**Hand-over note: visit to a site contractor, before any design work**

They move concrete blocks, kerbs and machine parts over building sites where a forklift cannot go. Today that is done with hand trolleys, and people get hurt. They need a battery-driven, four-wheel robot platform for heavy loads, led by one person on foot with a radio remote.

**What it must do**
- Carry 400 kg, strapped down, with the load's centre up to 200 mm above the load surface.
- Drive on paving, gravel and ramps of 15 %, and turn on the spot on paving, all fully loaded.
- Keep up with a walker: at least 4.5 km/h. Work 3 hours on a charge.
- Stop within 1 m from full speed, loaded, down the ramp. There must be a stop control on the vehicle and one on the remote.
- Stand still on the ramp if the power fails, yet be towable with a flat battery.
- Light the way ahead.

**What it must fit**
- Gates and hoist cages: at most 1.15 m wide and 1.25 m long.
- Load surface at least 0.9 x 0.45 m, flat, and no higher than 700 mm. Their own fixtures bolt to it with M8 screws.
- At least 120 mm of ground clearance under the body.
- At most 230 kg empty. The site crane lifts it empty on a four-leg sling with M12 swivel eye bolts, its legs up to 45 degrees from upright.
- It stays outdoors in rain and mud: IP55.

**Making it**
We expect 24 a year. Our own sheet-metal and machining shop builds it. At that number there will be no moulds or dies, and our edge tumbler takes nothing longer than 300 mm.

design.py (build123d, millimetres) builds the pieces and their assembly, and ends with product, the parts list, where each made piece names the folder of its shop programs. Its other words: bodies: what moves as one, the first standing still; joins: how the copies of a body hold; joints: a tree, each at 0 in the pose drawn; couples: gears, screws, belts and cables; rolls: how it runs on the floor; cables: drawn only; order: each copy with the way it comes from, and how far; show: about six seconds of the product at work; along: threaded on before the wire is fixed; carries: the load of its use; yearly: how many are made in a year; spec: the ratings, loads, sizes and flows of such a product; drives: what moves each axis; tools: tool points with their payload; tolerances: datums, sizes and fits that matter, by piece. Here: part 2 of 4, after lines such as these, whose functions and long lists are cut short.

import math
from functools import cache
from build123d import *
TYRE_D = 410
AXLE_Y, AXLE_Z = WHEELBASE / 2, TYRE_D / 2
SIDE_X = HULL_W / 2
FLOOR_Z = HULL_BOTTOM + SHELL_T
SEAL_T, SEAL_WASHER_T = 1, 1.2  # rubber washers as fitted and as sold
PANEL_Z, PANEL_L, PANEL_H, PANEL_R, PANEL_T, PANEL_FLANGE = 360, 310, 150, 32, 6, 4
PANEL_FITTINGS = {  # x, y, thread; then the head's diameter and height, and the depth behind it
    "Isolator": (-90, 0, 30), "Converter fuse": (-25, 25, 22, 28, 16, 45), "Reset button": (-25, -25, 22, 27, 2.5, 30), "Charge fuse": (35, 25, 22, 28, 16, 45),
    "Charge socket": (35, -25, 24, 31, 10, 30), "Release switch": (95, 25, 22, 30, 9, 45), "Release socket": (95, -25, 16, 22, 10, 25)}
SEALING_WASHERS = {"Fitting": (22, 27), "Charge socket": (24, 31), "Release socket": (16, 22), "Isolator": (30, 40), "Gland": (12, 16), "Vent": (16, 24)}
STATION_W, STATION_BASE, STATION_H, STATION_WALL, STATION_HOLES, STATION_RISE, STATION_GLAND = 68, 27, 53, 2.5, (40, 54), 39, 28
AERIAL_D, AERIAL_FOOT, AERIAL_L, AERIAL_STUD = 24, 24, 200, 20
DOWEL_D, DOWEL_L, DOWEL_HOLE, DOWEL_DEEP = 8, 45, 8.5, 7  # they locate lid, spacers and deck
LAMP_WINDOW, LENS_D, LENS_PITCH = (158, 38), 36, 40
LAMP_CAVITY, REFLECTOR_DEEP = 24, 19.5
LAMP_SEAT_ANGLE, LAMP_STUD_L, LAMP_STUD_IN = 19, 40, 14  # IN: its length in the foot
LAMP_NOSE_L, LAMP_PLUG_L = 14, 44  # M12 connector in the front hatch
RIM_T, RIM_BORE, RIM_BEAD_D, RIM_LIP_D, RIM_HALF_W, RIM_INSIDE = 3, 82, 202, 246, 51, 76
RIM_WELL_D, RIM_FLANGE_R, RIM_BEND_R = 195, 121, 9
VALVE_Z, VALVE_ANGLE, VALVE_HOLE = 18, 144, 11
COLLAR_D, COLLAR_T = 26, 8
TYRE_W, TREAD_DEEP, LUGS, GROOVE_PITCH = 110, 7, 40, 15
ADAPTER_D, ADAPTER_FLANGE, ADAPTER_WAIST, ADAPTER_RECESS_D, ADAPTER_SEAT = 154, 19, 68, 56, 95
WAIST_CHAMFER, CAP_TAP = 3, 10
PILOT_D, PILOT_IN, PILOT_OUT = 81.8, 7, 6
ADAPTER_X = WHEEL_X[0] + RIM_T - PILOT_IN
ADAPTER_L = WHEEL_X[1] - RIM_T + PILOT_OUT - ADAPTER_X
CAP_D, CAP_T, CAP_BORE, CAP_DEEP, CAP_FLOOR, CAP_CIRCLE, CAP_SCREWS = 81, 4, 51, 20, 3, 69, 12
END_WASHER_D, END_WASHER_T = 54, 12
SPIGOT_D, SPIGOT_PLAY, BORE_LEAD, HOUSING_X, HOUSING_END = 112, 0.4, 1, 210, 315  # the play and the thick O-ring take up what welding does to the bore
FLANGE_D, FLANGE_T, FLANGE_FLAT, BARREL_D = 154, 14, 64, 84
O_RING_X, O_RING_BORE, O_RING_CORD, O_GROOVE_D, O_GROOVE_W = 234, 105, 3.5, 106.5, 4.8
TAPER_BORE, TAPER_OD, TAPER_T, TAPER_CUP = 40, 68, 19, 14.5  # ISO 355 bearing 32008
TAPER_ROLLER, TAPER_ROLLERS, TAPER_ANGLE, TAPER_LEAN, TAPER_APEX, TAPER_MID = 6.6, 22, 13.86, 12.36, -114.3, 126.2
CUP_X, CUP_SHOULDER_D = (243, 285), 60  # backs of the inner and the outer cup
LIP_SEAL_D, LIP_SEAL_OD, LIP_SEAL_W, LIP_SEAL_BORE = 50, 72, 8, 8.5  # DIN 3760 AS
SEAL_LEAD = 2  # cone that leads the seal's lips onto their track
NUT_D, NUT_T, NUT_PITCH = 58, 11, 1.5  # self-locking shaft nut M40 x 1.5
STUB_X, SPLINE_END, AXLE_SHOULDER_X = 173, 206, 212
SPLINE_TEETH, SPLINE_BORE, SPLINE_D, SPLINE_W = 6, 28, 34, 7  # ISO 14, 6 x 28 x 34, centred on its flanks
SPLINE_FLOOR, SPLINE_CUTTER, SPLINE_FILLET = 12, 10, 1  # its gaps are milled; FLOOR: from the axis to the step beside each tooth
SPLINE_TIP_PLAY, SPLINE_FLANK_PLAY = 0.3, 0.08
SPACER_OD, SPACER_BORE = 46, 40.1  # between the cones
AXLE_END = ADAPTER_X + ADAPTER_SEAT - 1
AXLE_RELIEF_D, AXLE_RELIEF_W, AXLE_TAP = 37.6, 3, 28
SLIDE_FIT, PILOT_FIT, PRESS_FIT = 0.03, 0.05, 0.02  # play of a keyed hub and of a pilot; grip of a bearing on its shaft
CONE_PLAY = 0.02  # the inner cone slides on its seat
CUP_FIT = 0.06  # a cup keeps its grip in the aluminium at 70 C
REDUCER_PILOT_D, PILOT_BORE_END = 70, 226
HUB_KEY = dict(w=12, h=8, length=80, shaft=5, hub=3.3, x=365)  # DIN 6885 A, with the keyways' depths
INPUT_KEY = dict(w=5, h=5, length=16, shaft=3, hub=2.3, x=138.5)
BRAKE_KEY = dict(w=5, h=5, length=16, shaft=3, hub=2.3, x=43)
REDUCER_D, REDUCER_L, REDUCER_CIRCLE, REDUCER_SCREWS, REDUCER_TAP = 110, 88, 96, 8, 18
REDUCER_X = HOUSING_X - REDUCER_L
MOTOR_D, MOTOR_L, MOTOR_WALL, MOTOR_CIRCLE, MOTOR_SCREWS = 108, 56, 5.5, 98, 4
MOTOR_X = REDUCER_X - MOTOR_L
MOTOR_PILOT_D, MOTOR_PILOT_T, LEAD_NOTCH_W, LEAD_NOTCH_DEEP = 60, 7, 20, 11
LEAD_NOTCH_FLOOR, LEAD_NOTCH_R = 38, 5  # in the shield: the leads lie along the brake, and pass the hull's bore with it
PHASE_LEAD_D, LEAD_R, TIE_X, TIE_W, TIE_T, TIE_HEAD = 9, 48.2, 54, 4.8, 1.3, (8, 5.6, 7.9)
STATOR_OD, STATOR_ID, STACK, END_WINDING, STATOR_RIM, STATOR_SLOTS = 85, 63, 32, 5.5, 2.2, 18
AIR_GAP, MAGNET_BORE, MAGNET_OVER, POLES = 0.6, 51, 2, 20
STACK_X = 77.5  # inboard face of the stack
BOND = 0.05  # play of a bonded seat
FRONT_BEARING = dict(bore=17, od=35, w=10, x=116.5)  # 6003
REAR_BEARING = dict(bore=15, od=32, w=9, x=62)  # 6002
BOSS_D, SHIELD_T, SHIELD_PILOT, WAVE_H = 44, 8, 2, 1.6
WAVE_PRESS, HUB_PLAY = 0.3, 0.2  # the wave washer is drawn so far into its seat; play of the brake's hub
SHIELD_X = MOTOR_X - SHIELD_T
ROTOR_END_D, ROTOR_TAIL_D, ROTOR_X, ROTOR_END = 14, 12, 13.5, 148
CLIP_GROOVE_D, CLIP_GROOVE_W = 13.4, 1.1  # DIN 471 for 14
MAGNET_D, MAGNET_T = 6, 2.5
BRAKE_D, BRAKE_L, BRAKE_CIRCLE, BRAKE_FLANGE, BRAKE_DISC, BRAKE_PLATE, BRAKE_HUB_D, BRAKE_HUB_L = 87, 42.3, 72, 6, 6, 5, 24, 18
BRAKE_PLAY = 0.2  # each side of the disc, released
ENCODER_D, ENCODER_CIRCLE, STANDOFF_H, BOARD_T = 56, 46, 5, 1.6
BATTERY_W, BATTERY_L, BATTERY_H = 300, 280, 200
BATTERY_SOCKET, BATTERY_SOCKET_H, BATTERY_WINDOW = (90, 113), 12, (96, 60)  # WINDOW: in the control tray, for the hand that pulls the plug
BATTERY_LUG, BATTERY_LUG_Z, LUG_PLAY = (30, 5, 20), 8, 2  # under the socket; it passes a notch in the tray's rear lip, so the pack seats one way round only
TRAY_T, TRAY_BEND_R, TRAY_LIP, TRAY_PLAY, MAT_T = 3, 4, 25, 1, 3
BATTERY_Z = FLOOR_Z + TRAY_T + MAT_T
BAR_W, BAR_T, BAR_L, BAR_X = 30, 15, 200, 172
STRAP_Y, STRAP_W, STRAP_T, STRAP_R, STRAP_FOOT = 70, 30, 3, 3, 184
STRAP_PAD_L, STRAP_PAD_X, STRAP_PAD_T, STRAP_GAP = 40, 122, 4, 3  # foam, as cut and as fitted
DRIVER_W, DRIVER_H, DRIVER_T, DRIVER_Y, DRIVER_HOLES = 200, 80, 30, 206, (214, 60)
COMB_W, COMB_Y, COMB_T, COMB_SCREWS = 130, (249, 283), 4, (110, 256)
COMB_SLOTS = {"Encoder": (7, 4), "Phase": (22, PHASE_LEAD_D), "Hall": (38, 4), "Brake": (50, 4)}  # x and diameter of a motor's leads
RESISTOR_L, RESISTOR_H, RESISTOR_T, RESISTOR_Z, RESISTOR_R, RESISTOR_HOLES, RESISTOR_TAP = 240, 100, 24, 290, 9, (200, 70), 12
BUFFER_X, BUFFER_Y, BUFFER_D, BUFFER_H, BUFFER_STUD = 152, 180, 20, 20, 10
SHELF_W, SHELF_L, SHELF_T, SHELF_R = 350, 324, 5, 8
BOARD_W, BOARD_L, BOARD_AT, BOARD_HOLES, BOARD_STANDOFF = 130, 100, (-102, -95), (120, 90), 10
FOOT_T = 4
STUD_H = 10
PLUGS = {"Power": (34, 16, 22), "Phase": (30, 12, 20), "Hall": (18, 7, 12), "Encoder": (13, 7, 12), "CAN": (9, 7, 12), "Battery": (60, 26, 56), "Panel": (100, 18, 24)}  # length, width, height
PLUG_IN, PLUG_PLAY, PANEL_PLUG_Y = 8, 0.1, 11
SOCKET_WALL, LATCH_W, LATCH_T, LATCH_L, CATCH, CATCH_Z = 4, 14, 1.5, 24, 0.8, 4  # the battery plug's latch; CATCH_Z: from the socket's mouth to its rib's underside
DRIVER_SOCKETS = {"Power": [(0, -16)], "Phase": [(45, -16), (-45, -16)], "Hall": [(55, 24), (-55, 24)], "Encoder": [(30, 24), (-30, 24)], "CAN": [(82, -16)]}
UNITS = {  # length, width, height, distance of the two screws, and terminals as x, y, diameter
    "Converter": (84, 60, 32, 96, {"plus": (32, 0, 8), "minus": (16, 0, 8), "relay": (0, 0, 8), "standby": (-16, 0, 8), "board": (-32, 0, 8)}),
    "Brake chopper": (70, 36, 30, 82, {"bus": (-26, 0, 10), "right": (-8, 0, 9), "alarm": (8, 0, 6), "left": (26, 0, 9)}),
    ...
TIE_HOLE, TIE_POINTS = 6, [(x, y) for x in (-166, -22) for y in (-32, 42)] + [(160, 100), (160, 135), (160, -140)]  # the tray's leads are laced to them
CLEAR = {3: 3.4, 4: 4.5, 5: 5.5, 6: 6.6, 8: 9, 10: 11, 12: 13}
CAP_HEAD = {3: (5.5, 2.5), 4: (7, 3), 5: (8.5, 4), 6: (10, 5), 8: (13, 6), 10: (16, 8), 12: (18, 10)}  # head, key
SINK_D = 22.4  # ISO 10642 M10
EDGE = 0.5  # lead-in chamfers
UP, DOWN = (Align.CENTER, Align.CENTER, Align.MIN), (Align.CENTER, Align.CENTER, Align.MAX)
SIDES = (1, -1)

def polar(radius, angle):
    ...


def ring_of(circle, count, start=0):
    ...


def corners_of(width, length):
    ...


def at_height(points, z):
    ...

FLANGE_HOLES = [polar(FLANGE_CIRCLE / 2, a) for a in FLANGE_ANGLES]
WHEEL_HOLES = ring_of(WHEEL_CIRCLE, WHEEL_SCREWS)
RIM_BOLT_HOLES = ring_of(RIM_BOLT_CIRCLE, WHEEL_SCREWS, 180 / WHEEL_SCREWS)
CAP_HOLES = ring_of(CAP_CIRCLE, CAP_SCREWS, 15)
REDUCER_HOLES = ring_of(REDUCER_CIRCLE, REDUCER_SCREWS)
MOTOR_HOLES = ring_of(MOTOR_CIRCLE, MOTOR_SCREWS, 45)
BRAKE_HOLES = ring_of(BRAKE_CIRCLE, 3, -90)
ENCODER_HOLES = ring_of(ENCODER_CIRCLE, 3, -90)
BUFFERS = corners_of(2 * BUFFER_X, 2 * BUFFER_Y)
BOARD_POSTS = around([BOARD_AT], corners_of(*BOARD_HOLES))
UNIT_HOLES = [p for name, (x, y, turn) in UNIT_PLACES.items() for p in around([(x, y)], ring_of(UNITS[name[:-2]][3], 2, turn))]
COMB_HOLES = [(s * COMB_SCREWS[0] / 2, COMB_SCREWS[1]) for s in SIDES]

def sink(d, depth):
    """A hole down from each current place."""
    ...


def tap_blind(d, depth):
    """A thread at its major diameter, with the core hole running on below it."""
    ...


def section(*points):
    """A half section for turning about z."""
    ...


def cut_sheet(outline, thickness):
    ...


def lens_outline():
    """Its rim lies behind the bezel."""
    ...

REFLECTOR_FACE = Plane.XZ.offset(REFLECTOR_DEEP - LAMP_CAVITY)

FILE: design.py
def make_lamp_reflector():
    with BuildPart() as reflector:
        with BuildSketch(REFLECTOR_FACE):
            RectangleRounded(*LAMP_WINDOW, 3)
        extrude(amount=-REFLECTOR_DEEP)
        with Locations(REFLECTOR_FACE):
            with GridLocations(LENS_PITCH, 0, 4, 1):
                Cone(4, LENS_D / 2, 16, align=DOWN, mode=Mode.SUBTRACT)
            with GridLocations(2 * LENS_PITCH, 0, 2, 1):
                sink(3, 4)
    return reflector.part


def make_lamp_socket():
    """M12 connector: its thread passes the hatch, and its nose takes the lamp's plug."""
    with BuildPart() as socket:
        extrude(hexagon(15, 0), amount=3.5)
        revolve(section((0, -10), (12, -10), (12, LAMP_NOSE_L, EDGE), (0, LAMP_NOSE_L)), axis=Axis.Z)
    return socket.part


def make_lamp_plug():
    with BuildPart() as plug:
        revolve(section((12, 5), (15, 5, EDGE), (15, 32), (8, LAMP_PLUG_L), (0, LAMP_PLUG_L), (0, LAMP_NOSE_L), (12, LAMP_NOSE_L)), axis=Axis.Z)
    return plug.part


def make_lamp_lens():
    """A pane with a round lens before each reflector."""
    with BuildPart() as lens:
        extrude(lens_outline(), amount=-2)
        with Locations(Plane.XZ.offset(-2)):
            with GridLocations(LENS_PITCH, 0, 4, 1):
                Cone(LENS_D / 2, LENS_D / 2 - 2, 1.5, align=UP)
            with GridLocations(2 * LENS_PITCH, 0, 2, 1):
                sink(4, 0.5)  # over the reflector's screws
    return lens.part


# ---------------------------------------------------------------- Wheels
def rim_line():
    """The tyre's side of a rim half, from the bore to the lip: radius along x, width along y."""
    seat = RIM_INSIDE / 2
    with BuildLine() as line:
        FilletPolyline((RIM_BORE / 2, 0), (RIM_WELL_D / 2, 0), (RIM_BEAD_D / 2, seat - 1), (RIM_FLANGE_R, seat + 2), (RIM_LIP_D / 2, RIM_HALF_W), radius=RIM_BEND_R)
    return line.wire()


def make_rim_half(valve=False):
    """The joint between the halves lies on z = 0."""
    with BuildPart() as rim:
        with BuildSketch(Plane.XZ):
            make_face(offset(rim_line(), RIM_T, side=Side.LEFT).edges())
        revolve(axis=Axis.Z)
        with Locations(*at_height(WHEEL_HOLES, RIM_T)):
            sink(CLEAR[12], RIM_T)
        with Locations(*at_height(RIM_BOLT_HOLES, RIM_T)):
            sink(CLEAR[6], RIM_T)
        if valve:
            with Locations(Rot(0, 0, VALVE_ANGLE) * Location((RIM_WELL_D / 2, 0, VALVE_Z), (0, 90, 0))):
                Cylinder(VALVE_HOLE / 2, 12, mode=Mode.SUBTRACT)
    return rim.part


def make_valve_rim_half():
    return make_rim_half(valve=True)


def tyre_cavity(inset=0):
    bead = RIM_BEAD_D / 2
    with BuildSketch() as cavity:
        with BuildLine():
            half = [(bead + 0.5 + inset, 24 - inset), (bead + 20, 34 - inset), (bead + 52, TYRE_W / 2 - 6 - inset), (TYRE_D / 2 - 26 - inset, 38 - inset), (TYRE_D / 2 - 13 - inset, 0)]
            Spline(*half, *[(r, -w) for r, w in half[-2::-1]])
            Line(half[0], (half[0][0], -half[0][1]))
        make_face()
    return cavity.sketch


def make_tyre():
    """4.00-8 with three centre grooves and shoulder lugs; its middle lies on z = 0."""
    top, side, bead = TYRE_D / 2, TYRE_W / 2, RIM_BEAD_D / 2
    shoulder, scuff = (top - 11, side - 9), bead + 66
    with BuildPart() as lug_gap:
        with BuildSketch(Plane.XZ):
            Polygon((top + 2, 20), (top - TREAD_DEEP, 23), (top - 12, 38), (top - 19, side - 9), (scuff + 5, side - 1), (scuff + 5, side + 5), (top + 2, side + 5), align=None)
        extrude(amount=10, both=True)
        with BuildSketch():
            Polygon((scuff, -1), (top + 3, -8), (top + 3, 8), (scuff, 1), align=None)
        extrude(amount=side + 5, mode=Mode.INTERSECT)
    with BuildPart() as lug_notch:
        with BuildSketch(Plane.XZ):
            Polygon((top, side - 14), (top - 10, side - 13), (scuff + 8, side - 1), (scuff + 8, side + 5), (top, side + 5), align=None)
        extrude(amount=2.5, both=True)
    with BuildPart() as tyre:
        with BuildSketch(Plane.XZ):
            with BuildLine():
                ThreePointArc((shoulder[0], -shoulder[1]), (top, 0), shoulder)
                for s in SIDES:
                    heel, lip = (bead + 14, s * (RIM_INSIDE / 2 + 1)), (RIM_LIP_D / 2, s * (RIM_HALF_W - 5))
                    Spline(lip, (bead + 36, s * (side - 3)), (bead + 54, s * side), (top - 24, s * (side - 3)), (shoulder[0], s * shoulder[1]))
                    Polyline(lip, (RIM_FLANGE_R - 1, s * (RIM_INSIDE / 2 + 3)), heel, (bead + 4, s * (RIM_INSIDE / 2 - 1.5)), (bead - 0.5, s * (RIM_INSIDE / 2 - 7)), (bead - 1.3, s * 24), (bead + 2, s * 24))
                Line((bead + 2, 24), (bead + 2, -24))
            make_face()
            with Locations((scuff, side - 1.2), (scuff, 1.2 - side)):
                Circle(1.6)  # scuff rib
            add(tyre_cavity(), mode=Mode.SUBTRACT)
            with Locations(*[(top - abs(k), k * GROOVE_PITCH) for k in (-1, 0, 1)]):
                Rectangle(10, 2.5, mode=Mode.SUBTRACT)
        revolve(axis=Axis.Z)
        with PolarLocations(0, LUGS):
            add([lug_gap.part, lug_gap.part.rotate(Axis.X, 180).rotate(Axis.Z, 180 / LUGS), lug_notch.part.rotate(Axis.Z, 180 / LUGS), lug_notch.part.rotate(Axis.X, 180)], mode=Mode.SUBTRACT)
        with Locations(*[Rot(0, 0, (k + 0.25 * s) * 360 / LUGS) * Pos(top, 0, s * (GROOVE_PITCH - 4)) for k in range(LUGS) for s in SIDES]):
            Box(8, 2.5, 8, mode=Mode.SUBTRACT)  # sipes
    return tyre.part


def make_inner_tube():
    with BuildPart() as tube:
        revolve(Plane.XZ * tyre_cavity(0.3), axis=Axis.Z)
        with Locations(Rot(0, 0, VALVE_ANGLE) * Pos(RIM_WELL_D / 2 - 10, 0, VALVE_Z)):
            Cylinder(4, 16, rotation=(0, 90, 0), align=UP)
            Sphere(4)
            Cylinder(4, 22, align=UP)  # bent valve with its cap
        revolve(Plane.XZ * tyre_cavity(2), axis=Axis.Z, mode=Mode.SUBTRACT)
    return tube.part


WHEEL_COLLAR = [(CLEAR[12], 0), (COLLAR_D, 0), (COLLAR_D, COLLAR_T, 2), (CLEAR[12], COLLAR_T)]


def make_wheel_collar():
    with BuildPart() as collar:
        revolve(section(*WHEEL_COLLAR), axis=Axis.Z)
    return collar.part


ADAPTER_FACES = (PILOT_IN, ADAPTER_L - PILOT_OUT)  # where the rims lie


def adapter_section():
    inner, outer = ADAPTER_FACES
    return [(TAPER_BORE, 0, 1), (PILOT_D, 0, 1), (PILOT_D, inner), (ADAPTER_D, inner, 1), (ADAPTER_D, inner + ADAPTER_FLANGE), (ADAPTER_WAIST, inner + ADAPTER_FLANGE, WAIST_CHAMFER),
            (ADAPTER_WAIST, outer - ADAPTER_FLANGE, WAIST_CHAMFER), (ADAPTER_D, outer - ADAPTER_FLANGE), (ADAPTER_D, outer, 1), (PILOT_D, outer), (PILOT_D, ADAPTER_L, EDGE),
            (ADAPTER_RECESS_D, ADAPTER_L, EDGE), (ADAPTER_RECESS_D, ADAPTER_SEAT), (TAPER_BORE, ADAPTER_SEAT)]


def hub_keyway(key, bore, length):
    """An open keyway on +x, from z = 0."""
    Box(bore / 2 + key["hub"], key["w"], length, align=(Align.MIN, Align.CENTER, Align.MIN), mode=Mode.SUBTRACT)


def make_wheel_adapter():
    """The spool between the twin rims."""
    with BuildPart() as adapter:
        revolve(section(*adapter_section()), axis=Axis.Z)
        hub_keyway(HUB_KEY, TAPER_BORE, ADAPTER_SEAT)
        with Locations(*at_height(WHEEL_HOLES, ADAPTER_L)):
            sink(12, ADAPTER_L)
        with Locations(*at_height(CAP_HOLES, ADAPTER_L)):
            tap_blind(5, CAP_TAP)
    return adapter.part


CAP_CUP_D, CAP_BOTTOM = ADAPTER_RECESS_D - 0.2, CAP_T - CAP_DEEP - CAP_FLOOR
HUB_CAP = [(0, CAP_BOTTOM), (CAP_CUP_D, CAP_BOTTOM, 1), (CAP_CUP_D, 0), (CAP_D, 0), (CAP_D, CAP_T, EDGE), (CAP_BORE, CAP_T, 1), (CAP_BORE, CAP_T - CAP_DEEP), (0, CAP_T - CAP_DEEP)]


def make_hub_cap():
    with BuildPart() as cap:
        revolve(section(*HUB_CAP), axis=Axis.Z)
        with Locations(*at_height(CAP_HOLES, CAP_T)):
            sink(CLEAR[5], CAP_T)
    return cap.part


# ---------------------------------------------------------------- Standard fasteners
def shank(d, length):
    with Locations((0, 0, -length)):
        Cone(0.4 * d, d / 2, 0.1 * d, align=UP)
    Cylinder(d / 2, length - 0.1 * d, align=DOWN)


def hexagon(flats, z):
    with BuildSketch(Plane.XY.offset(z)) as outline:
        RegularPolygon(flats / 2, 6, major_radius=False)
    return outline.sketch


@cache
def make_cap_screw(d, length):
    head, key = CAP_HEAD[d]
    with BuildPart() as screw:
        revolve(section((0, 0), (head, 0), (head, d, 0.1 * d), (0, d)), axis=Axis.Z)
        shank(d, length)
        extrude(hexagon(key, d), amount=-0.55 * d, mode=Mode.SUBTRACT)
    return screw.part


@cache
def make_button_screw(length):
    """ISO 7380 M4."""
    with BuildPart() as screw:
        with BuildSketch(Plane.XZ):
            with BuildLine():
                Polyline((1.6, 2.2), (0, 2.2), (0, 0), (3.8, 0), (3.8, 0.3))
                RadiusArc((1.6, 2.2), (3.8, 0.3), 4.4)
            make_face()
        revolve(axis=Axis.Z)
        shank(4, length)
        extrude(hexagon(2.5, 2.2), amount=-1.4, mode=Mode.SUBTRACT)
    return screw.part


@cache
def make_countersunk_screw(length):
    """ISO 10642 M10."""
    with BuildPart() as screw:
        Cone(5, SINK_D / 2, SINK_D / 2 - 5, align=DOWN)
        shank(10, length)
        extrude(hexagon(6, 0), amount=-4.4, mode=Mode.SUBTRACT)
    return screw.part


@cache
def make_hexagon_bolt(length):
    """ISO 4017 M12."""
    with BuildPart() as bolt:
        extrude(hexagon(18, 0), amount=7.5)
        shank(12, length)
    return bolt.part


@cache
def make_nut(d, flats, high, total=0):
    """total: the height over a nylon ring."""
    with BuildPart() as nut:
        extrude(hexagon(flats, 0), amount=high)
        if total:
            Cylinder(0.47 * flats, total, align=UP)
        Cylinder(d / 2, max(high, total), align=UP, mode=Mode.SUBTRACT)
    return nut.part


def make_dowel():
    """ISO 2338."""
    with BuildPart() as pin:
        revolve(section((0, 0), (DOWEL_D, 0, 0.8), (DOWEL_D, DOWEL_L, 0.8), (0, DOWEL_L)), axis=Axis.Z)
    return pin.part


def make_lamp_stud():
    with BuildPart() as stud:
        shank(8, LAMP_STUD_L)
    return stud.part


@cache
def make_eye_bolt():
    """DIN 580 M8: a lashing eye, 100 kg in the plane of its ring. The robot is lifted by the deck's inserts, never by these."""
    with BuildPart() as bolt:
        revolve(section((0, 0), (20, 0), (20, 2.7), (4.5, 6), (0, 6)), axis=Axis.Z)
        shank(8, 13)
        with Locations(Location((0, 0, 18), (90, 0, 0))):
            Torus(14, 4)
    return bolt.part


# ---------------------------------------------------------------- Wheel bearing unit
def from_face(x, points):
    """A section given in distances from the robot's middle, counted from the piece's own inboard face."""
    return [(p[0], p[1] - x, *p[2:]) for p in points]


CUP_SEAT_D, SPIGOT_OD = TAPER_OD - CUP_FIT, SPIGOT_D - SPIGOT_PLAY
SEAL_X = HOUSING_END - LIP_SEAL_BORE
BEARING_HOUSING = from_face(HOUSING_X, [
    (REDUCER_PILOT_D, HOUSING_X, EDGE), (SPIGOT_OD, HOUSING_X, 1), (SPIGOT_OD, O_RING_X - O_GROOVE_W / 2), (O_GROOVE_D, O_RING_X - O_GROOVE_W / 2), (O_GROOVE_D, O_RING_X + O_GROOVE_W / 2),
    (SPIGOT_OD, O_RING_X + O_GROOVE_W / 2), (SPIGOT_OD, SIDE_X), (FLANGE_D, SIDE_X, EDGE), (FLANGE_D, SIDE_X + FLANGE_T, 1), (BARREL_D, SIDE_X + FLANGE_T), (BARREL_D, HOUSING_END, 1),
    (LIP_SEAL_OD, HOUSING_END, 1), (LIP_SEAL_OD, SEAL_X), (CUP_SEAT_D, SEAL_X, EDGE), (CUP_SEAT_D, CUP_X[1]), (CUP_SHOULDER_D, CUP_X[1]), (CUP_SHOULDER_D, CUP_X[0]), (CUP_SEAT_D, CUP_X[0]),
    (CUP_SEAT_D, PILOT_BORE_END + 1), (REDUCER_PILOT_D, PILOT_BORE_END)])
FLANGE_FACE = SIDE_X + FLANGE_T - HOUSING_X


def make_bearing_housing():
    with BuildPart() as housing:
        revolve(section(*BEARING_HOUSING), axis=Axis.Z)
        with Locations((0, -FLANGE_FLAT, 0)):
            Box(FLANGE_D, FLANGE_D, FLANGE_FACE, align=(Align.CENTER, Align.MAX, Align.MIN), mode=Mode.SUBTRACT)  # stays above the hull's bottom
        with Locations(*at_height(FLANGE_HOLES, FLANGE_FACE)):
            sink(CLEAR[10], FLANGE_T)
        with Locations(*at_height(REDUCER_HOLES, FLANGE_FACE)):
            sink(CLEAR[6], FLANGE_FACE)
    return housing.part


NUT_FACE, COLLAR_X = CUP_X[0] - TAPER_T, CUP_X[1] + TAPER_T
SEAT_X, CONE_SEAT_D, SLIDE_SEAT_D = NUT_FACE + 1, TAPER_BORE + PRESS_FIT, TAPER_BORE - CONE_PLAY
THREAD_END, RAMP_X = SEAT_X - AXLE_RELIEF_W, (CUP_X[1] - 3, CUP_X[1] - 1)  # the ramp leads the outer cone onto its press seat
SPLINE_TIP, TOOTH_W = SPLINE_D - SPLINE_TIP_PLAY, SPLINE_W - SPLINE_FLANK_PLAY


def axle_section(stock=0):
    """stock: what the seats and the seal's track keep on their diameter for grinding."""
    slide, press, track, hub = (d + stock for d in (SLIDE_SEAT_D, CONE_SEAT_D, LIP_SEAL_D, TAPER_BORE - SLIDE_FIT))
    return from_face(STUB_X, [
        (0, STUB_X), (SPLINE_TIP, STUB_X, 2), (SPLINE_TIP, AXLE_SHOULDER_X), (TAPER_BORE, AXLE_SHOULDER_X, 1), (TAPER_BORE, THREAD_END),
        (AXLE_RELIEF_D, THREAD_END), (AXLE_RELIEF_D, SEAT_X), (slide, SEAT_X, EDGE + stock / 2), (slide, RAMP_X[0]), (press, RAMP_X[1]), (press, COLLAR_X), (track, COLLAR_X, EDGE + stock / 2),
        (track, ADAPTER_X - SEAL_LEAD), (track - SEAL_LEAD, ADAPTER_X), (hub, ADAPTER_X), (hub, AXLE_END, 1 + stock / 2), (0, AXLE_END)])


def spline_steps():
    """The two steps that leave a tooth standing on +x; the stub's end lies on z = 0."""
    with BuildPart() as steps:
        with BuildSketch(Plane.YZ.offset(SPLINE_FLOOR)):
            with GridLocations(TOOTH_W + SPLINE_CUTTER, 0, 2, 1):
                SlotCenterToCenter(2 * (SPLINE_END - STUB_X), SPLINE_CUTTER, rotation=90)
        extrude(amount=SPLINE_D / 2)
        fillet(steps.edges().group_by(Axis.X)[0], SPLINE_FILLET)
    return steps.part


def key_seat(key, d, origin=0):
    """The floor of a closed keyway on +x, the key's length along the shaft."""
    return Plane((d / 2 - key["shaft"], 0, key["x"] - origin), x_dir=(0, 0, 1), z_dir=(1, 0, 0))


def key_outline(key):
    with BuildSketch() as outline:
        SlotOverall(key["length"], key["w"])
    return outline.sketch


def make_axle():
    steps = spline_steps()
    with BuildPart() as axle:
        revolve(section(*axle_section()), axis=Axis.Z)
        with PolarLocations(0, SPLINE_TEETH):
            add(steps, mode=Mode.SUBTRACT)
        extrude(key_seat(HUB_KEY, TAPER_BORE, STUB_X) * key_outline(HUB_KEY), amount=HUB_KEY["h"], mode=Mode.SUBTRACT)
        with Locations((0, 0, AXLE_END - STUB_X)):
            tap_blind(12, AXLE_TAP)
    return axle.part


def spacer_section(stock=0):
    long = CUP_X[1] - CUP_X[0] + stock
    return [(SPACER_BORE, 0, EDGE), (SPACER_OD, 0), (SPACER_OD, long), (SPACER_BORE, long, EDGE + stock)]


def make_bearing_spacer():
    """Ground to suit its pair of bearings, for 0.02 to 0.05 of preload; the nut clamps the cones against it with 150 N m."""
    with BuildPart() as spacer:
        revolve(section(*spacer_section()), axis=Axis.Z)
    return spacer.part


END_WASHER = [(CLEAR[12], 0), (END_WASHER_D, 0, EDGE), (END_WASHER_D, END_WASHER_T, EDGE), (CLEAR[12], END_WASHER_T)]


def make_end_washer():
    with BuildPart() as washer:
        revolve(section(*END_WASHER), axis=Axis.Z)
    return washer.part


def make_parallel_key(key):
    with BuildPart() as bar:
        extrude(key_outline(key), amount=key["h"])
        chamfer(bar.edges().group_by(Axis.Z)[0] + bar.edges().group_by(Axis.Z)[-1], 0.3)
    return bar.part

def make_taper_cup():
    slope = math.tan(math.radians(TAPER_ANGLE))
    with BuildPart() as cup:
        revolve(section((0.1 - 2 * TAPER_APEX * slope, 0), (TAPER_OD, 0, 0.7), (TAPER_OD, TAPER_CUP), (0.1 + 2 * (TAPER_CUP - TAPER_APEX) * slope, TAPER_CUP)), axis=Axis.Z)
    return cup.part


def make_taper_cone():
    """Inner ring, rollers and cage."""
    half = math.radians(TAPER_ANGLE - TAPER_LEAN)
    slope, long = math.tan(math.radians(TAPER_LEAN) - half), 0.68 * TAPER_T
    low, high = 0.13 * TAPER_T, 0.81 * TAPER_T
    small, large = (2 * (z - TAPER_APEX) * slope + 0.1 for z in (low, high))
    cage, flare = (TAPER_BORE + TAPER_OD) / 2 + 0.4 * TAPER_ROLLER, 0.82 * TAPER_T * math.tan(math.radians(TAPER_LEAN))
    with BuildPart() as cone:
        revolve(section((cage - flare - 1.6, 1.1), (cage - flare, 1.1), (cage + flare, 16.7), (cage + flare - 1.6, 16.7)), axis=Axis.Z)
        with PolarLocations(0, TAPER_ROLLERS):
            with Locations(Location((0, 0, TAPER_APEX), (0, TAPER_LEAN, 0)) * Pos(0, 0, TAPER_MID)):
                Cone((TAPER_MID - long / 2) * math.tan(half), (TAPER_MID + long / 2) * math.tan(half), long)
        revolve(section((TAPER_BORE, 0), (small + 1.6, 0), (small + 1.6, low), (small, low), (large, high), (large + 4.6, high), (large + 4.6, TAPER_T), (TAPER_BORE, TAPER_T, 0.7)), axis=Axis.Z)
    return cone.part


def make_lip_seal():
    """The air side lies on z = 0."""
    d, od, w = LIP_SEAL_D, LIP_SEAL_OD, LIP_SEAL_W
    with BuildPart() as seal:
        revolve(section((od, 0, 0.8), (od, w, 0.8), (od - 6, w), (od - 6, 2.2), (d + 4.8, 2.2), (d + 4, 3.4), (d + 5.8, 6.4), (d + 3.6, 7.6), (d, 5.8), (d + 3.2, 2.2), (d, 0.8), (d, 0.3), (d + 3.6, 0)), axis=Axis.Z)
    return seal.part


def make_shaft_nut():
    """Its bearing face lies on z = 0."""
    with BuildPart() as nut:
        revolve(section((TAPER_BORE, 0), (NUT_D - 8, 0), (NUT_D, 2.5), (NUT_D, NUT_T, 1), (TAPER_BORE, NUT_T)), axis=Axis.Z)
        with PolarLocations(NUT_D / 2, 4, 45):
            Box(5, 6, NUT_T, align=UP, mode=Mode.SUBTRACT)
    return nut.part


def make_o_ring():
    with BuildPart() as ring:
        Torus((O_RING_BORE + O_RING_CORD) / 2, O_RING_CORD / 2)
    return ring.part


# ---------------------------------------------------------------- Gearmotor
SUN_D, SUN_X, CARRIER_D, CARRIER_X, OUTPUT_D, OUTPUT_X = 26, ROTOR_END - 18, 78, ROTOR_END + 4, 60, STUB_X - 3


def make_reducer_case():
    """The motor's side lies on z = 0."""
    pilot = REDUCER_PILOT_D - PILOT_FIT
    with BuildPart() as case:
        revolve(section(*from_face(REDUCER_X, [
            (MOTOR_PILOT_D, REDUCER_X, EDGE), (REDUCER_D, REDUCER_X, 1), (REDUCER_D, HOUSING_X, 1), (pilot, HOUSING_X), (pilot, HOUSING_X + 3, EDGE), (OUTPUT_D + 0.1, HOUSING_X + 3), (OUTPUT_D + 0.1, OUTPUT_X + 0.1),
            (CARRIER_D + 6, OUTPUT_X + 0.1), (CARRIER_D + 6, SUN_X + 6), (SUN_D + 0.1, SUN_X + 6), (SUN_D + 0.1, SUN_X - 0.5), (MOTOR_PILOT_D, SUN_X - 0.5)])), axis=Axis.Z)
        with Locations(*at_height(REDUCER_HOLES, REDUCER_L)):
            sink(6, REDUCER_TAP)
        with Locations(*at_height(MOTOR_HOLES, REDUCER_TAP)):
            sink(5, REDUCER_TAP)
    return case.part


def make_reducer_output():
    """Planet carrier with the splined bore for the axle; the bore's floor lies on z = 0."""
    floor, face = STUB_X - 1, AXLE_SHOULDER_X - 1
    with BuildPart() as carrier:
        revolve(section(*from_face(floor, [(0, CARRIER_X), (CARRIER_D, CARRIER_X), (CARRIER_D, OUTPUT_X), (OUTPUT_D, OUTPUT_X), (OUTPUT_D, face), (SPLINE_D + 1, face, EDGE),
                                           (SPLINE_D + 1, SPLINE_END - 1), (SPLINE_BORE, SPLINE_END - 1, EDGE), (SPLINE_BORE, floor), (0, floor)])), axis=Axis.Z)
        with BuildSketch():
            with PolarLocations(0, SPLINE_TEETH // 2, angular_range=180):
                Rectangle(SPLINE_D, SPLINE_W)
            Circle(SPLINE_D / 2, mode=Mode.INTERSECT)
        extrude(amount=face - floor, mode=Mode.SUBTRACT)
    return carrier.part


def make_reducer_input():
    """Sun wheel's hub; its mouth lies on z = 0."""
    deep, long = ROTOR_END + 1 - SUN_X, CARRIER_X - 0.1 - SUN_X
    with BuildPart() as sun:
        revolve(section((ROTOR_END_D, 0, EDGE), (SUN_D, 0), (SUN_D, 6.1), (SUN_D + 6, 6.1), (SUN_D + 6, long), (0, long), (0, deep), (ROTOR_END_D, deep)), axis=Axis.Z)
        hub_keyway(INPUT_KEY, ROTOR_END_D, deep)
    return sun.part


STACK_END, WALL_X = STACK_X + STACK, REDUCER_X - MOTOR_WALL
STATOR_SEAT_D, WINDING_ROOM_D = STATOR_OD + BOND, STATOR_OD - 2.4
MOTOR_HOUSING = from_face(MOTOR_X, [
    (STATOR_SEAT_D, MOTOR_X, EDGE), (MOTOR_D, MOTOR_X, EDGE), (MOTOR_D, REDUCER_X, EDGE), (MOTOR_PILOT_D - PILOT_FIT, REDUCER_X), (MOTOR_PILOT_D - PILOT_FIT, REDUCER_X + MOTOR_PILOT_T, EDGE),
    (FRONT_BEARING["od"] - 5, REDUCER_X + MOTOR_PILOT_T), (FRONT_BEARING["od"] - 5, WALL_X + FRONT_BEARING["w"]), (FRONT_BEARING["od"], WALL_X + FRONT_BEARING["w"]), (FRONT_BEARING["od"], WALL_X, EDGE),
    (WINDING_ROOM_D, WALL_X), (WINDING_ROOM_D, STACK_END), (STATOR_SEAT_D, STACK_END)])


def make_motor_housing():
    with BuildPart() as housing:
        revolve(section(*MOTOR_HOUSING), axis=Axis.Z)
        with Locations(*at_height(MOTOR_HOLES, MOTOR_L)):
            sink(CLEAR[5], MOTOR_L)
        Box(LEAD_NOTCH_W, MOTOR_D, LEAD_NOTCH_DEEP, align=(Align.CENTER, Align.MIN, Align.MIN), mode=Mode.SUBTRACT)  # way out for the leads
    return housing.part


BOSS_X, WAVE_X = REAR_BEARING["x"] + REAR_BEARING["w"], REAR_BEARING["x"] - WAVE_H
MOTOR_SHIELD = from_face(SHIELD_X, [
    (REAR_BEARING["od"] - 7, SHIELD_X), (MOTOR_D, SHIELD_X, EDGE), (MOTOR_D, MOTOR_X, EDGE), (STATOR_OD, MOTOR_X), (STATOR_OD, MOTOR_X + SHIELD_PILOT, EDGE), (BOSS_D, MOTOR_X + SHIELD_PILOT),
    (BOSS_D, BOSS_X, EDGE), (REAR_BEARING["od"], BOSS_X, EDGE), (REAR_BEARING["od"], WAVE_X), (REAR_BEARING["od"] - 7, WAVE_X)])


def make_motor_shield():
    with BuildPart() as shield:
        revolve(section(*MOTOR_SHIELD), axis=Axis.Z)
        with Locations(*at_height(MOTOR_HOLES, SHIELD_T)):
            sink(CLEAR[5], SHIELD_T)
        with Locations(*at_height(BRAKE_HOLES, SHIELD_T + SHIELD_PILOT)):
            sink(4, SHIELD_T + SHIELD_PILOT)
        with BuildSketch():  # way out for the leads
            with Locations((0, LEAD_NOTCH_FLOOR)):
                RectangleRounded(LEAD_NOTCH_W, MOTOR_D / 2, LEAD_NOTCH_R, align=(Align.CENTER, Align.MIN))
        extrude(amount=SHIELD_T + SHIELD_PILOT, mode=Mode.SUBTRACT)
    return shield.part


BRAKE_HUB_X = SHIELD_X - BRAKE_FLANGE
CLIP_X, KEYED_D = BRAKE_HUB_X - BRAKE_HUB_L - HUB_PLAY, ROTOR_END_D - SLIDE_FIT
MAGNETS_X, MAGNETS_END = STACK_X - MAGNET_OVER, STACK_END + MAGNET_OVER
REAR_SEAT_D, FRONT_SEAT_D = (b["bore"] + PRESS_FIT / 2 for b in (REAR_BEARING, FRONT_BEARING))
ROTOR_SHAFT = from_face(ROTOR_X, [
    (0, ROTOR_X + MAGNET_T), (MAGNET_D + BOND, ROTOR_X + MAGNET_T), (MAGNET_D + BOND, ROTOR_X), (ROTOR_TAIL_D, ROTOR_X, EDGE), (ROTOR_TAIL_D, CLIP_X - 3.5), (KEYED_D, CLIP_X - 3.5, EDGE),
    (KEYED_D, CLIP_X - CLIP_GROOVE_W), (CLIP_GROOVE_D, CLIP_X - CLIP_GROOVE_W), (CLIP_GROOVE_D, CLIP_X), (KEYED_D, CLIP_X), (KEYED_D, BRAKE_HUB_X), (REAR_SEAT_D, BRAKE_HUB_X), (REAR_SEAT_D, BOSS_X),
    (REAR_BEARING["bore"] + 4, BOSS_X), (REAR_BEARING["bore"] + 4, MAGNETS_X - 2), (MAGNET_BORE + 3, MAGNETS_X - 2), (MAGNET_BORE + 3, MAGNETS_X), (MAGNET_BORE - BOND, MAGNETS_X),
    (MAGNET_BORE - BOND, MAGNETS_END - 4, EDGE), (FRONT_BEARING["bore"] + 4, MAGNETS_END - 4), (FRONT_BEARING["bore"] + 4, WALL_X), (FRONT_SEAT_D, WALL_X), (FRONT_SEAT_D, SUN_X - 2, EDGE),
    (KEYED_D, SUN_X - 2), (KEYED_D, ROTOR_END, EDGE), (0, ROTOR_END)])


def make_rotor_shaft():
    with BuildPart() as shaft:
        revolve(section(*ROTOR_SHAFT), axis=Axis.Z)
        for key in (INPUT_KEY, BRAKE_KEY):
            extrude(key_seat(key, ROTOR_END_D, ROTOR_X) * key_outline(key), amount=key["h"], mode=Mode.SUBTRACT)
    return shaft.part


def tube_of(bore, outside, low, high):
    return section((bore, low), (outside, low), (outside, high), (bore, high))


@cache
def make_washer(bore, outside, thick):
    with BuildPart() as washer:
        revolve(tube_of(bore, outside, 0, thick), axis=Axis.Z)
    return washer.part


def make_stator_stack():
    with BuildPart() as stack:
        revolve(tube_of(STATOR_ID, STATOR_OD, 0, STACK), axis=Axis.Z)
        with PolarLocations(STATOR_ID / 2, STATOR_SLOTS):
            Box(2.4, 1.2, STACK, align=UP, mode=Mode.SUBTRACT)
    return stack.part


def make_stator_windings():
    inner, outer = STATOR_ID + 2.6, STATOR_OD - 2 * STATOR_RIM
    with BuildPart() as windings:
        for face, way in ((0, -1), (STACK, 1)):
            crown = face + way * END_WINDING
            revolve(section((inner, face), (outer, face), (outer, crown, 1.6), (inner, crown, 1.6)), axis=Axis.Z)
            with Locations((0, 0, crown)):
                with PolarLocations((inner + outer) / 4, STATOR_SLOTS):
                    Box(12, 1, 1.5 * END_WINDING, mode=Mode.SUBTRACT)  # between the coils
    return windings.part


def make_hall_board():
    """On the inboard end winding."""
    with BuildPart() as board:
        revolve(tube_of(STATOR_ID + 0.8, STATOR_OD - 8, -END_WINDING - 1.2, -END_WINDING), axis=Axis.Z, revolution_arc=180)
        with PolarLocations(STATOR_ID / 2 + 0.7, 3, 78, 36):
            with Locations((0, 0, -0.2)):
                Box(1, 2.8, END_WINDING + 0.5, align=DOWN)
    return board.part


def make_magnet_ring():
    outer = STATOR_ID - 2 * AIR_GAP
    with BuildPart() as ring:
        revolve(tube_of(MAGNET_BORE, outer, -MAGNET_OVER, STACK + MAGNET_OVER), axis=Axis.Z)
        with PolarLocations(outer / 2, POLES):
            Box(6, 0.5, 3 * STACK, mode=Mode.SUBTRACT)  # between the magnets
    return ring.part


def make_bearing_ring(bearing, outer):
    bore, od, w = bearing["bore"], bearing["od"], bearing["w"]
    race = bore + 0.32 * (od - bore)
    with BuildPart() as ring:
        revolve(section((race + 0.1, 0), (od, 0, 0.3), (od, w, 0.3), (race + 0.1, w)) if outer else section((bore, 0, 0.3), (race, 0), (race, w), (bore, w, 0.3)), axis=Axis.Z)
        with Locations((0, 0, w / 2)):
            Torus(race / 2 + 0.1, 0.75 if outer else 0.8, mode=Mode.ADD if outer else Mode.SUBTRACT)  # the balls in their track
    return ring.part


def make_wave_washer():
    def wave(d):
        return Edge.make_spline([(*polar(d / 2, a), (WAVE_H + WAVE_PRESS - 0.4) / 2 * (1 + math.cos(math.radians(3 * a)))) for a in range(0, 360, 10)], periodic=True)

    with BuildPart() as washer:
        extrude(Face.make_surface_from_curves(wave(26.4), wave(31.6)), amount=0.4, dir=(0, 0, 1))
    return washer.part


def make_circlip():
    with BuildPart() as clip:
        with BuildSketch():
            with Locations((0, 0.4)):
                Circle(CLIP_GROOVE_D / 2 + 1.7)
            with Locations((0, -7.5)):
                RectangleRounded(10, 4.5, 1.5)
            Circle(CLIP_GROOVE_D / 2, mode=Mode.SUBTRACT)
            Rectangle(3.3, 12, align=(Align.CENTER, Align.MAX), mode=Mode.SUBTRACT)
            with Locations((-3.3, -8), (3.3, -8)):
                Circle(0.85, mode=Mode.SUBTRACT)
        extrude(amount=1)
    return clip.part


def make_encoder_magnet():
    with BuildPart() as magnet:
        Cylinder(MAGNET_D / 2, MAGNET_T, align=UP)
    return magnet.part


def make_brake_body():
    """Flange on z = 0, sleeves and coil body."""
    coil = BRAKE_FLANGE + BRAKE_DISC + BRAKE_PLATE
    with BuildPart() as body:
        revolve(tube_of(BRAKE_HUB_D + 1, BRAKE_D, 0, BRAKE_FLANGE), axis=Axis.Z)
        revolve(section((BRAKE_HUB_D + 1, coil), (BRAKE_D, coil), (BRAKE_D, BRAKE_L, 0.9), (BRAKE_HUB_D + 1, BRAKE_L)), axis=Axis.Z)
        with Locations(*at_height(BRAKE_HOLES, BRAKE_L)):
            Cylinder(4, BRAKE_L, align=DOWN)
            sink(4.3, BRAKE_L)
        with Locations(*at_height(ENCODER_HOLES, BRAKE_L)):
            sink(3, 8)
    return body.part


def make_brake_armature():
    low = BRAKE_FLANGE + BRAKE_DISC
    with BuildPart() as plate:
        revolve(tube_of(BRAKE_HUB_D + 1, BRAKE_D - 1, low, low + BRAKE_PLATE), axis=Axis.Z)
        with Locations(*at_height(BRAKE_HOLES, low + BRAKE_PLATE)):
            sink(8.4, BRAKE_PLATE)
    return plate.part


def make_brake_disc():
    with BuildPart() as disc:
        revolve(tube_of(ROTOR_END_D, BRAKE_CIRCLE - 10, BRAKE_FLANGE + BRAKE_PLAY, BRAKE_FLANGE + BRAKE_DISC - BRAKE_PLAY), axis=Axis.Z)
        revolve(tube_of(ROTOR_END_D, BRAKE_HUB_D, BRAKE_FLANGE, BRAKE_FLANGE + BRAKE_HUB_L), axis=Axis.Z)
        hub_keyway(BRAKE_KEY, ROTOR_END_D, BRAKE_L)
    return disc.part


def make_lead_tie():
    """Round the brake's flange and the leads that lie on it."""
    with BuildPart() as tie:
        for more, mode in ((TIE_T, Mode.ADD), (0, Mode.SUBTRACT)):
            brake, leads = BRAKE_D / 2 + more, PHASE_LEAD_D / 2 + more
            touch = math.degrees(math.asin((brake - leads) / LEAD_R))
            (x0, y0), (x1, y1) = polar(brake, touch), polar(leads, touch)
            with BuildSketch():
                Circle(brake)
                with Locations((0, LEAD_R)):
                    Circle(leads)
                Polygon((x0, y0), (x1, LEAD_R + y1), (-x1, LEAD_R + y1), (-x0, y0), align=None)
            extrude(amount=TIE_W / 2, both=True, mode=mode)
        with Locations((0, -BRAKE_D / 2, 0)):
            Box(*TIE_HEAD, align=(Align.CENTER, Align.MAX, Align.CENTER))
    return tie.part


def make_standoff(high):
    """Male-female M3."""
    with BuildPart() as post:
        extrude(hexagon(5.5, 0), amount=high)
        shank(3, 6)
        with Locations((0, 0, high)):
            sink(3, min(high - 1, 6))
    return post.part


def encoder_outline():
    with BuildSketch() as outline:
        Circle(ENCODER_D / 2)
        with Locations(*ENCODER_HOLES):
            Circle(1.6, mode=Mode.SUBTRACT)
    return outline.sketch


def make_encoder_board():
    return cut_sheet(encoder_outline(), BOARD_T)


# ---------------------------------------------------------------- Battery
BATTERY_TOP = BATTERY_Z + BATTERY_H
STRAP_TOP, STRAP_SOLE = BATTERY_TOP + STRAP_GAP + STRAP_T, FLOOR_Z + BAR_T
STRAP_X, TRAY_Y = BATTERY_W / 2 + TRAY_PLAY, BATTERY_L / 2 + TRAY_PLAY
TRAY_W = BATTERY_W - 20
NOTCH_W, NOTCH_Z = BATTERY_LUG[0] + 2 * LUG_PLAY, TRAY_T + MAT_T + BATTERY_LUG_Z - LUG_PLAY


def plug_outline(kind, play=0):
    """One corner is cut off: the key."""
    length, width, _ = PLUGS[kind]
    with BuildSketch() as outline:
        Rectangle(length + 2 * play, width + 2 * play)
        chamfer(outline.vertices().sort_by_distance((length, width))[0], width / 3)
    return outline.sketch


def plug_socket(kind, x, y, z):
    extrude(Pos(x, y, z) * plug_outline(kind, PLUG_PLAY), amount=-PLUG_IN, mode=Mode.SUBTRACT)


def make_plug(kind):
    """A keyed, latching plug; its socket's mouth lies on z = 0."""
    with BuildPart() as plug:
        extrude(Pos(0, 0, -PLUG_IN) * plug_outline(kind), amount=PLUG_IN + PLUGS[kind][2])
        chamfer(plug.edges().group_by(Axis.Z)[0], EDGE)
    return plug.part


SOCKET_SIDE = PLUGS["Battery"][1] / 2 + SOCKET_WALL


def make_battery_plug():
    """Its latch hooks under the rib of the battery's socket, and is lifted by its tab."""
    arm, hook = -SOCKET_SIDE - CATCH - PLUG_PLAY, -CATCH_Z - PLUG_PLAY
    with BuildPart() as plug:
        add(make_plug("Battery"))
        with BuildSketch(Plane.YZ):
            Polygon((0, LATCH_L), (arm, LATCH_L), (arm, hook), (arm + CATCH, hook), (arm, hook - 3), (arm - 4 * LATCH_T, hook - 3), (arm - LATCH_T, hook), (arm - LATCH_T, LATCH_L + 3), (0, LATCH_L + 3), align=None)
        extrude(amount=LATCH_W / 2, both=True)
    return plug.part


def make_battery_tray():
    y, z = TRAY_Y + TRAY_T, TRAY_T
    with BuildPart() as tray:
        with BuildSketch(Plane.YZ) as profile:
            Polygon((-y, TRAY_LIP), (-y, 0), (y, 0), (y, TRAY_LIP), (TRAY_Y, TRAY_LIP), (TRAY_Y, z), (-TRAY_Y, z), (-TRAY_Y, TRAY_LIP), align=None)
            fillet(profile.vertices().group_by(Axis.Y)[1], TRAY_BEND_R)
            fillet(profile.vertices().group_by(Axis.Y)[0], TRAY_BEND_R + TRAY_T)
        extrude(amount=TRAY_W / 2, both=True)
        with Locations((BATTERY_SOCKET[0], TRAY_Y, NOTCH_Z)):
            Box(NOTCH_W, 3 * TRAY_T, TRAY_LIP, align=UP, mode=Mode.SUBTRACT)
    return tray.part


def make_battery_bar():
    with BuildPart() as bar:
        Box(BAR_W, BAR_L, BAR_T, align=UP)
        with Locations(*[(0, s * STRAP_Y, BAR_T) for s in SIDES]):
            sink(6, BAR_T)
    return bar.part


def make_battery_strap():
    """Its soles lie on z = 0."""
    high, leg = STRAP_TOP - STRAP_SOLE, STRAP_X + STRAP_T
    half = [(STRAP_X, high - STRAP_T), (STRAP_X, 0), (STRAP_FOOT, 0), (STRAP_FOOT, STRAP_T), (leg, STRAP_T), (leg, high)]
    with BuildPart() as strap:
        with BuildSketch(Plane.XZ) as profile:
            Polygon(*half, *[(-x, z) for x, z in half[::-1]], align=None)
            for k, radius in ((0, STRAP_R), (1, STRAP_R + STRAP_T), (4, STRAP_R), (5, STRAP_R + STRAP_T)):
                fillet([profile.vertices().sort_by_distance((s * half[k][0], half[k][1]))[0] for s in SIDES], radius)
        extrude(amount=STRAP_W / 2, both=True)
        with Locations(*[(s * BAR_X, 0, STRAP_T) for s in SIDES]):
            sink(CLEAR[6], STRAP_T)
    return strap.part


def pad_outline(length, width):
    with BuildSketch() as outline:
        RectangleRounded(length, width, 3)
    return outline.sketch


BATTERY_MAT, STRAP_PAD = (TRAY_W, BATTERY_L - 10), (STRAP_PAD_L, STRAP_W)


def make_battery_mat():
    return cut_sheet(pad_outline(*BATTERY_MAT), MAT_T)


def make_strap_pad():
    return cut_sheet(pad_outline(*STRAP_PAD), STRAP_PAD_T)


def make_battery():
    with BuildPart() as pack:
        Box(BATTERY_W, BATTERY_L, BATTERY_H, align=UP)
        fillet(pack.edges().filter_by(Axis.Z), 10)
        chamfer(pack.edges().group_by(Axis.Z)[0] + pack.edges().group_by(Axis.Z)[-1], 3)
        with Locations((*BATTERY_SOCKET, BATTERY_H)):
            Box(PLUGS["Battery"][0] + 2 * SOCKET_WALL, 2 * SOCKET_SIDE, BATTERY_SOCKET_H, align=UP)
            with Locations((0, -SOCKET_SIDE, BATTERY_SOCKET_H - CATCH_Z)):
                Box(LATCH_W, 2 * CATCH, CATCH_Z / 2, align=UP)  # rib for the plug's latch
        plug_socket("Battery", *BATTERY_SOCKET, BATTERY_H + BATTERY_SOCKET_H)
        with Locations((BATTERY_SOCKET[0], BATTERY_L / 2, BATTERY_LUG_Z)):
            Box(*BATTERY_LUG, align=(Align.CENTER, Align.MIN, Align.MIN))
        with Locations(*[(s * (BATTERY_W / 2 - 30), 0, BATTERY_H) for s in SIDES]):
            Box(30, 90, 22, align=DOWN, mode=Mode.SUBTRACT)  # grips
    return pack.part


# ---------------------------------------------------------------- Electrics
def make_motor_drive():
    """Its cooled base lies on z = 0, and its sockets look up."""
    with BuildPart() as drive:
        Box(DRIVER_W, DRIVER_H, DRIVER_T, align=UP)
        chamfer(drive.edges().group_by(Axis.Z)[-1], 2)
        Box(DRIVER_HOLES[0] + 14, DRIVER_H, FOOT_T, align=UP)
        for kind, places in DRIVER_SOCKETS.items():
            for x, y in places:
                plug_socket(kind, x, y, DRIVER_T)
        with Locations(*at_height(corners_of(*DRIVER_HOLES), FOOT_T)):
            sink(CLEAR[4], FOOT_T)
    return drive.part


def comb_outline():
    """Each lead is pushed into its keyhole from the side."""
    near, far = COMB_Y
    with BuildSketch() as outline:
        with Locations((0, near)):
            RectangleRounded(COMB_W, far - near, 3, align=(Align.CENTER, Align.MIN))
        with Locations(*COMB_HOLES):
            Circle(CLEAR[4] / 2, mode=Mode.SUBTRACT)
        for x, d in COMB_SLOTS.values():
            with Locations(*[(s * x, AXLE_Y) for s in SIDES]):
                Circle(d / 2, mode=Mode.SUBTRACT)
                Rectangle(0.8 * d, far - near, align=(Align.CENTER, Align.MIN), mode=Mode.SUBTRACT)
    return outline.sketch


def make_cable_comb():
    return cut_sheet(comb_outline(), COMB_T)


RESISTOR_LEAD = (0, RESISTOR_H / 2 + STUD_H, RESISTOR_T / 2)


def make_brake_resistor():
    """Its cooled back lies on z = 0."""
    with BuildPart() as resistor:
        with BuildSketch():
            RectangleRounded(RESISTOR_L, RESISTOR_H, RESISTOR_R)
        extrude(amount=RESISTOR_T)
        chamfer(resistor.edges().group_by(Axis.Z)[0] + resistor.edges().group_by(Axis.Z)[-1], EDGE)
        with Locations(Location(RESISTOR_LEAD, (-90, 0, 0))):
            Cylinder(7, STUD_H, align=DOWN)  # gland
        with Locations(*at_height(corners_of(*RESISTOR_HOLES), RESISTOR_TAP)):
            sink(6, RESISTOR_TAP)
    return resistor.part


def make_unit(name):
    """A bought unit of the control tray, on its two feet."""
    length, width, high, screws, terminals = UNITS[name]
    with BuildPart() as unit:
        if name == "Contactor":
            Cylinder(length / 2, high, align=UP)
        else:
            Box(length, width, high, align=UP)
        chamfer(unit.edges().group_by(Axis.Z)[-1], 2)
        with BuildSketch():
            SlotCenterToCenter(screws, 14)
        extrude(amount=FOOT_T)
        with Locations(*at_height(ring_of(screws, 2), FOOT_T)):
            sink(CLEAR[4], FOOT_T)
        if name == "Panel socket":
            plug_socket("Panel", 0, PANEL_PLUG_Y, high)
        if name == "Converter":
            with Locations(*[(0, s * y, high) for s in SIDES for y in (11, 17, 23)]):
                Box(length, 3, 10, align=DOWN, mode=Mode.SUBTRACT)  # cooling fins
        for x, y, d in terminals.values():
            with Locations((x, y, high)):
                Cylinder(d / 2, STUD_H, align=UP)
    return unit.part


def shelf_outline():
    with BuildSketch() as outline:
        Rectangle(SHELF_W, SHELF_L)
        with Locations(*BUFFERS):
            Rectangle(SHELF_W - 2 * BUFFER_X, 2 * BUFFER_Y - SHELF_L)  # ears
        fillet(outline.vertices(), SHELF_R)
        with Locations(*BUFFERS):
            Circle(CLEAR[6] / 2, mode=Mode.SUBTRACT)
        with Locations(BATTERY_SOCKET):
            RectangleRounded(*BATTERY_WINDOW, 12, mode=Mode.SUBTRACT)
        with Locations(BOARD_AT):
            RectangleRounded(BOARD_W - 36, BOARD_L - 20, 12, mode=Mode.SUBTRACT)
        with Locations(*TIE_POINTS):
            Circle(TIE_HOLE / 2, mode=Mode.SUBTRACT)
    return outline.sketch


def make_control_tray():
    with BuildPart() as tray:
        extrude(shelf_outline(), amount=SHELF_T)
        with Locations(*at_height(UNIT_HOLES, SHELF_T)):
            sink(4, SHELF_T)
        with Locations(*at_height(BOARD_POSTS, SHELF_T)):
            sink(3, SHELF_T)
    return tray.part


def control_outline():
    with BuildSketch() as outline:
        RectangleRounded(BOARD_W, BOARD_L, 3)
        with Locations(*corners_of(*BOARD_HOLES)):
            Circle(1.6, mode=Mode.SUBTRACT)
    return outline.sketch


def make_control_board():
    return cut_sheet(control_outline(), BOARD_T)


def make_rubber_buffer():
    """Stud below, tapped hole above."""
    with BuildPart() as buffer:
        Cylinder(BUFFER_D / 2, BUFFER_H, align=UP)
        shank(6, BUFFER_STUD)
        with Locations((0, 0, BUFFER_H)):
            sink(6, 6)
    return buffer.part


def make_cable_gland():
    with BuildPart() as gland:
        extrude(hexagon(15, 0), amount=3.5)
        revolve(section((0, -8), (12, -8), (12, 5.5), (16.8, 5.5), (16.8, 16), (12, 22), (0, 22)), axis=Axis.Z)
        Cylinder(2.6, 50, mode=Mode.SUBTRACT)
    return gland.part


def make_sealing_washer(name):
    """Drawn as sold; its fitting squeezes it by a sixth."""
    return make_washer(*SEALING_WASHERS[name], SEAL_WASHER_T)


STATION_ENTRY = (0, -STATION_W / 2 - STATION_GLAND, STATION_BASE / 2)


def station_outline(z):
    with BuildSketch(Plane.XY.offset(z)) as outline:
        RectangleRounded(STATION_W, STATION_W, 5)
    return outline.sketch


def make_stop_base():
    """The stop station's box with its M20 gland; it is screwed down from inside."""
    with BuildPart() as base:
        extrude(station_outline(0), amount=STATION_BASE)
        offset(amount=-STATION_WALL, openings=base.faces().sort_by(Axis.Z)[-1])
        with Locations(*at_height(corners_of(*STATION_HOLES), STATION_WALL)):
            sink(CLEAR[4], STATION_WALL)
        with Locations(Location(STATION_ENTRY, (90, 0, 0))):
            Cylinder(12, STATION_GLAND, align=DOWN)
    return base.part


def make_stop_lid():
    with BuildPart() as lid:
        extrude(station_outline(STATION_BASE), amount=STATION_H - STATION_BASE)
        offset(amount=-STATION_WALL, openings=lid.faces().sort_by(Axis.Z)[0])
        fillet(lid.edges().group_by(Axis.Z)[-1], 2)
        with Locations((0, 0, STATION_H)):
            Cylinder(14.75, 11, align=UP)  # collar
            Box(20, 38, 40, align=DOWN)  # contact blocks
            with GridLocations(STATION_W - 13, STATION_W - 13, 2, 2):
                sink(6, 1.5)  # its sunk screws
    return lid.part


def make_stop_head():
    with BuildPart() as head:
        with Locations((0, 0, STATION_H + STATION_RISE)):
            Cylinder(20, 19, align=DOWN)
            fillet(head.edges().group_by(Axis.Z)[-1], 9.5)
            Cylinder(9, STATION_RISE - 11, align=DOWN)
    return head.part


def make_isolator():
    """Battery switch: it comes through the panel from behind."""
    with BuildPart() as switch:
        with Locations((0, 0, -PANEL_T)):
            Box(52, 52, 36, align=DOWN)
        fillet(switch.edges().filter_by(Axis.Z), 8)
        with Locations((0, 0, -PANEL_T)):
            Cylinder(15, PANEL_T + 12, align=UP)
            Box(8, 8, PANEL_T + 24, align=UP)
        with Locations(*[(s * 13, 0, -PANEL_T - 36) for s in SIDES]):
            Cylinder(7, STUD_H, align=DOWN)
    return switch.part


def make_isolator_knob():
    with BuildPart() as knob:
        with Locations((0, 0, 12)):
            Cylinder(19, 8, align=UP)
            Box(14, 50, 24, align=UP)
            Box(7.96, 7.96, 12, align=UP, mode=Mode.SUBTRACT)
        fillet(knob.edges().group_by(Axis.Z)[-1], 3)
    return knob.part


def make_panel_fitting(name, poles=0):
    """A button, switch, fuse holder or socket with a threaded barrel; its head seats on z = 0."""
    _, _, thread, head, high, deep = PANEL_FITTINGS[name]
    with BuildPart() as fitting:
        revolve(section((0, -deep), (thread - 2, -deep), (thread - 2, -14), (thread, -14), (thread, 0), (head, 0), (head, high, 1), (0, high)), axis=Axis.Z)
        if poles:
            with Locations(*at_height(ring_of(thread / 2.5, poles, 90), high)):
                sink(3.5, 8)
    return fitting.part


def make_socket_cap(name):
    """Pushed over the socket's head."""
    *_, head, high, _ = PANEL_FITTINGS[name]
    with BuildPart() as cap:
        revolve(section((0, high), (head, high), (head, 2), (head + 4, 2), (head + 4, high + 2, 1), (0, high + 2)), axis=Axis.Z)
    return cap.part


def make_release_key():
    """Lock barrel and key, on the switch's face."""
    with BuildPart() as key:
        with Locations((0, 0, PANEL_FITTINGS["Release switch"][4])):
            Cylinder(9.5, 1.5, align=UP)
            Box(2, 8, 14, align=UP)
            with Locations((0, 0, 22)):
                Cylinder(11, 2, rotation=(0, 90, 0))
    return key.part


def make_aerial():
    """Half-wave whip on a sealed foot with a stud; its lead leaves the foot toward -y."""
    with BuildPart() as aerial:
        revolve(section((0, 0), (AERIAL_D, 0), (AERIAL_D, AERIAL_FOOT, 3), (11, AERIAL_FOOT), (7, AERIAL_FOOT + AERIAL_L, 2), (0, AERIAL_FOOT + AERIAL_L)), axis=Axis.Z)
        shank(8, AERIAL_STUD)
        with Locations(Location((0, 0, STATION_ENTRY[2]), (90, 0, 0))):
            Cylinder(5, AERIAL_D, align=UP)  # gland
    return aerial.part


# ---------------------------------------------------------------- Places
CORNERS = {"front left": (1, -1), "rear left": (1, 1), "rear right": (-1, 1), "front right": (-1, -1)}
OVER, ABOUT = Rot(180, 0, 0), Rot(0, 0, 180)


def outward(side, y=0, z=0):
    """A frame in the robot's middle plane whose z points out to that side, y up."""
    return Plane((0, y, z), x_dir=(0, side, 0), z_dir=(side, 0, 0)).location


def along(frames, z, turn=Pos()):
    return [frame * Pos(0, 0, z) * turn for frame in frames]

def spread(frames, points, z=0, turn=Pos()):
    return [frame * Pos(x, y, z) * turn for frame in frames for x, y in points]


def each(shape, places):
    return [place * shape for place in places]


HULL = [Pos()]
AXLES = [outward(sx, sy * AXLE_Y, AXLE_Z) for sx, sy in CORNERS.values()]
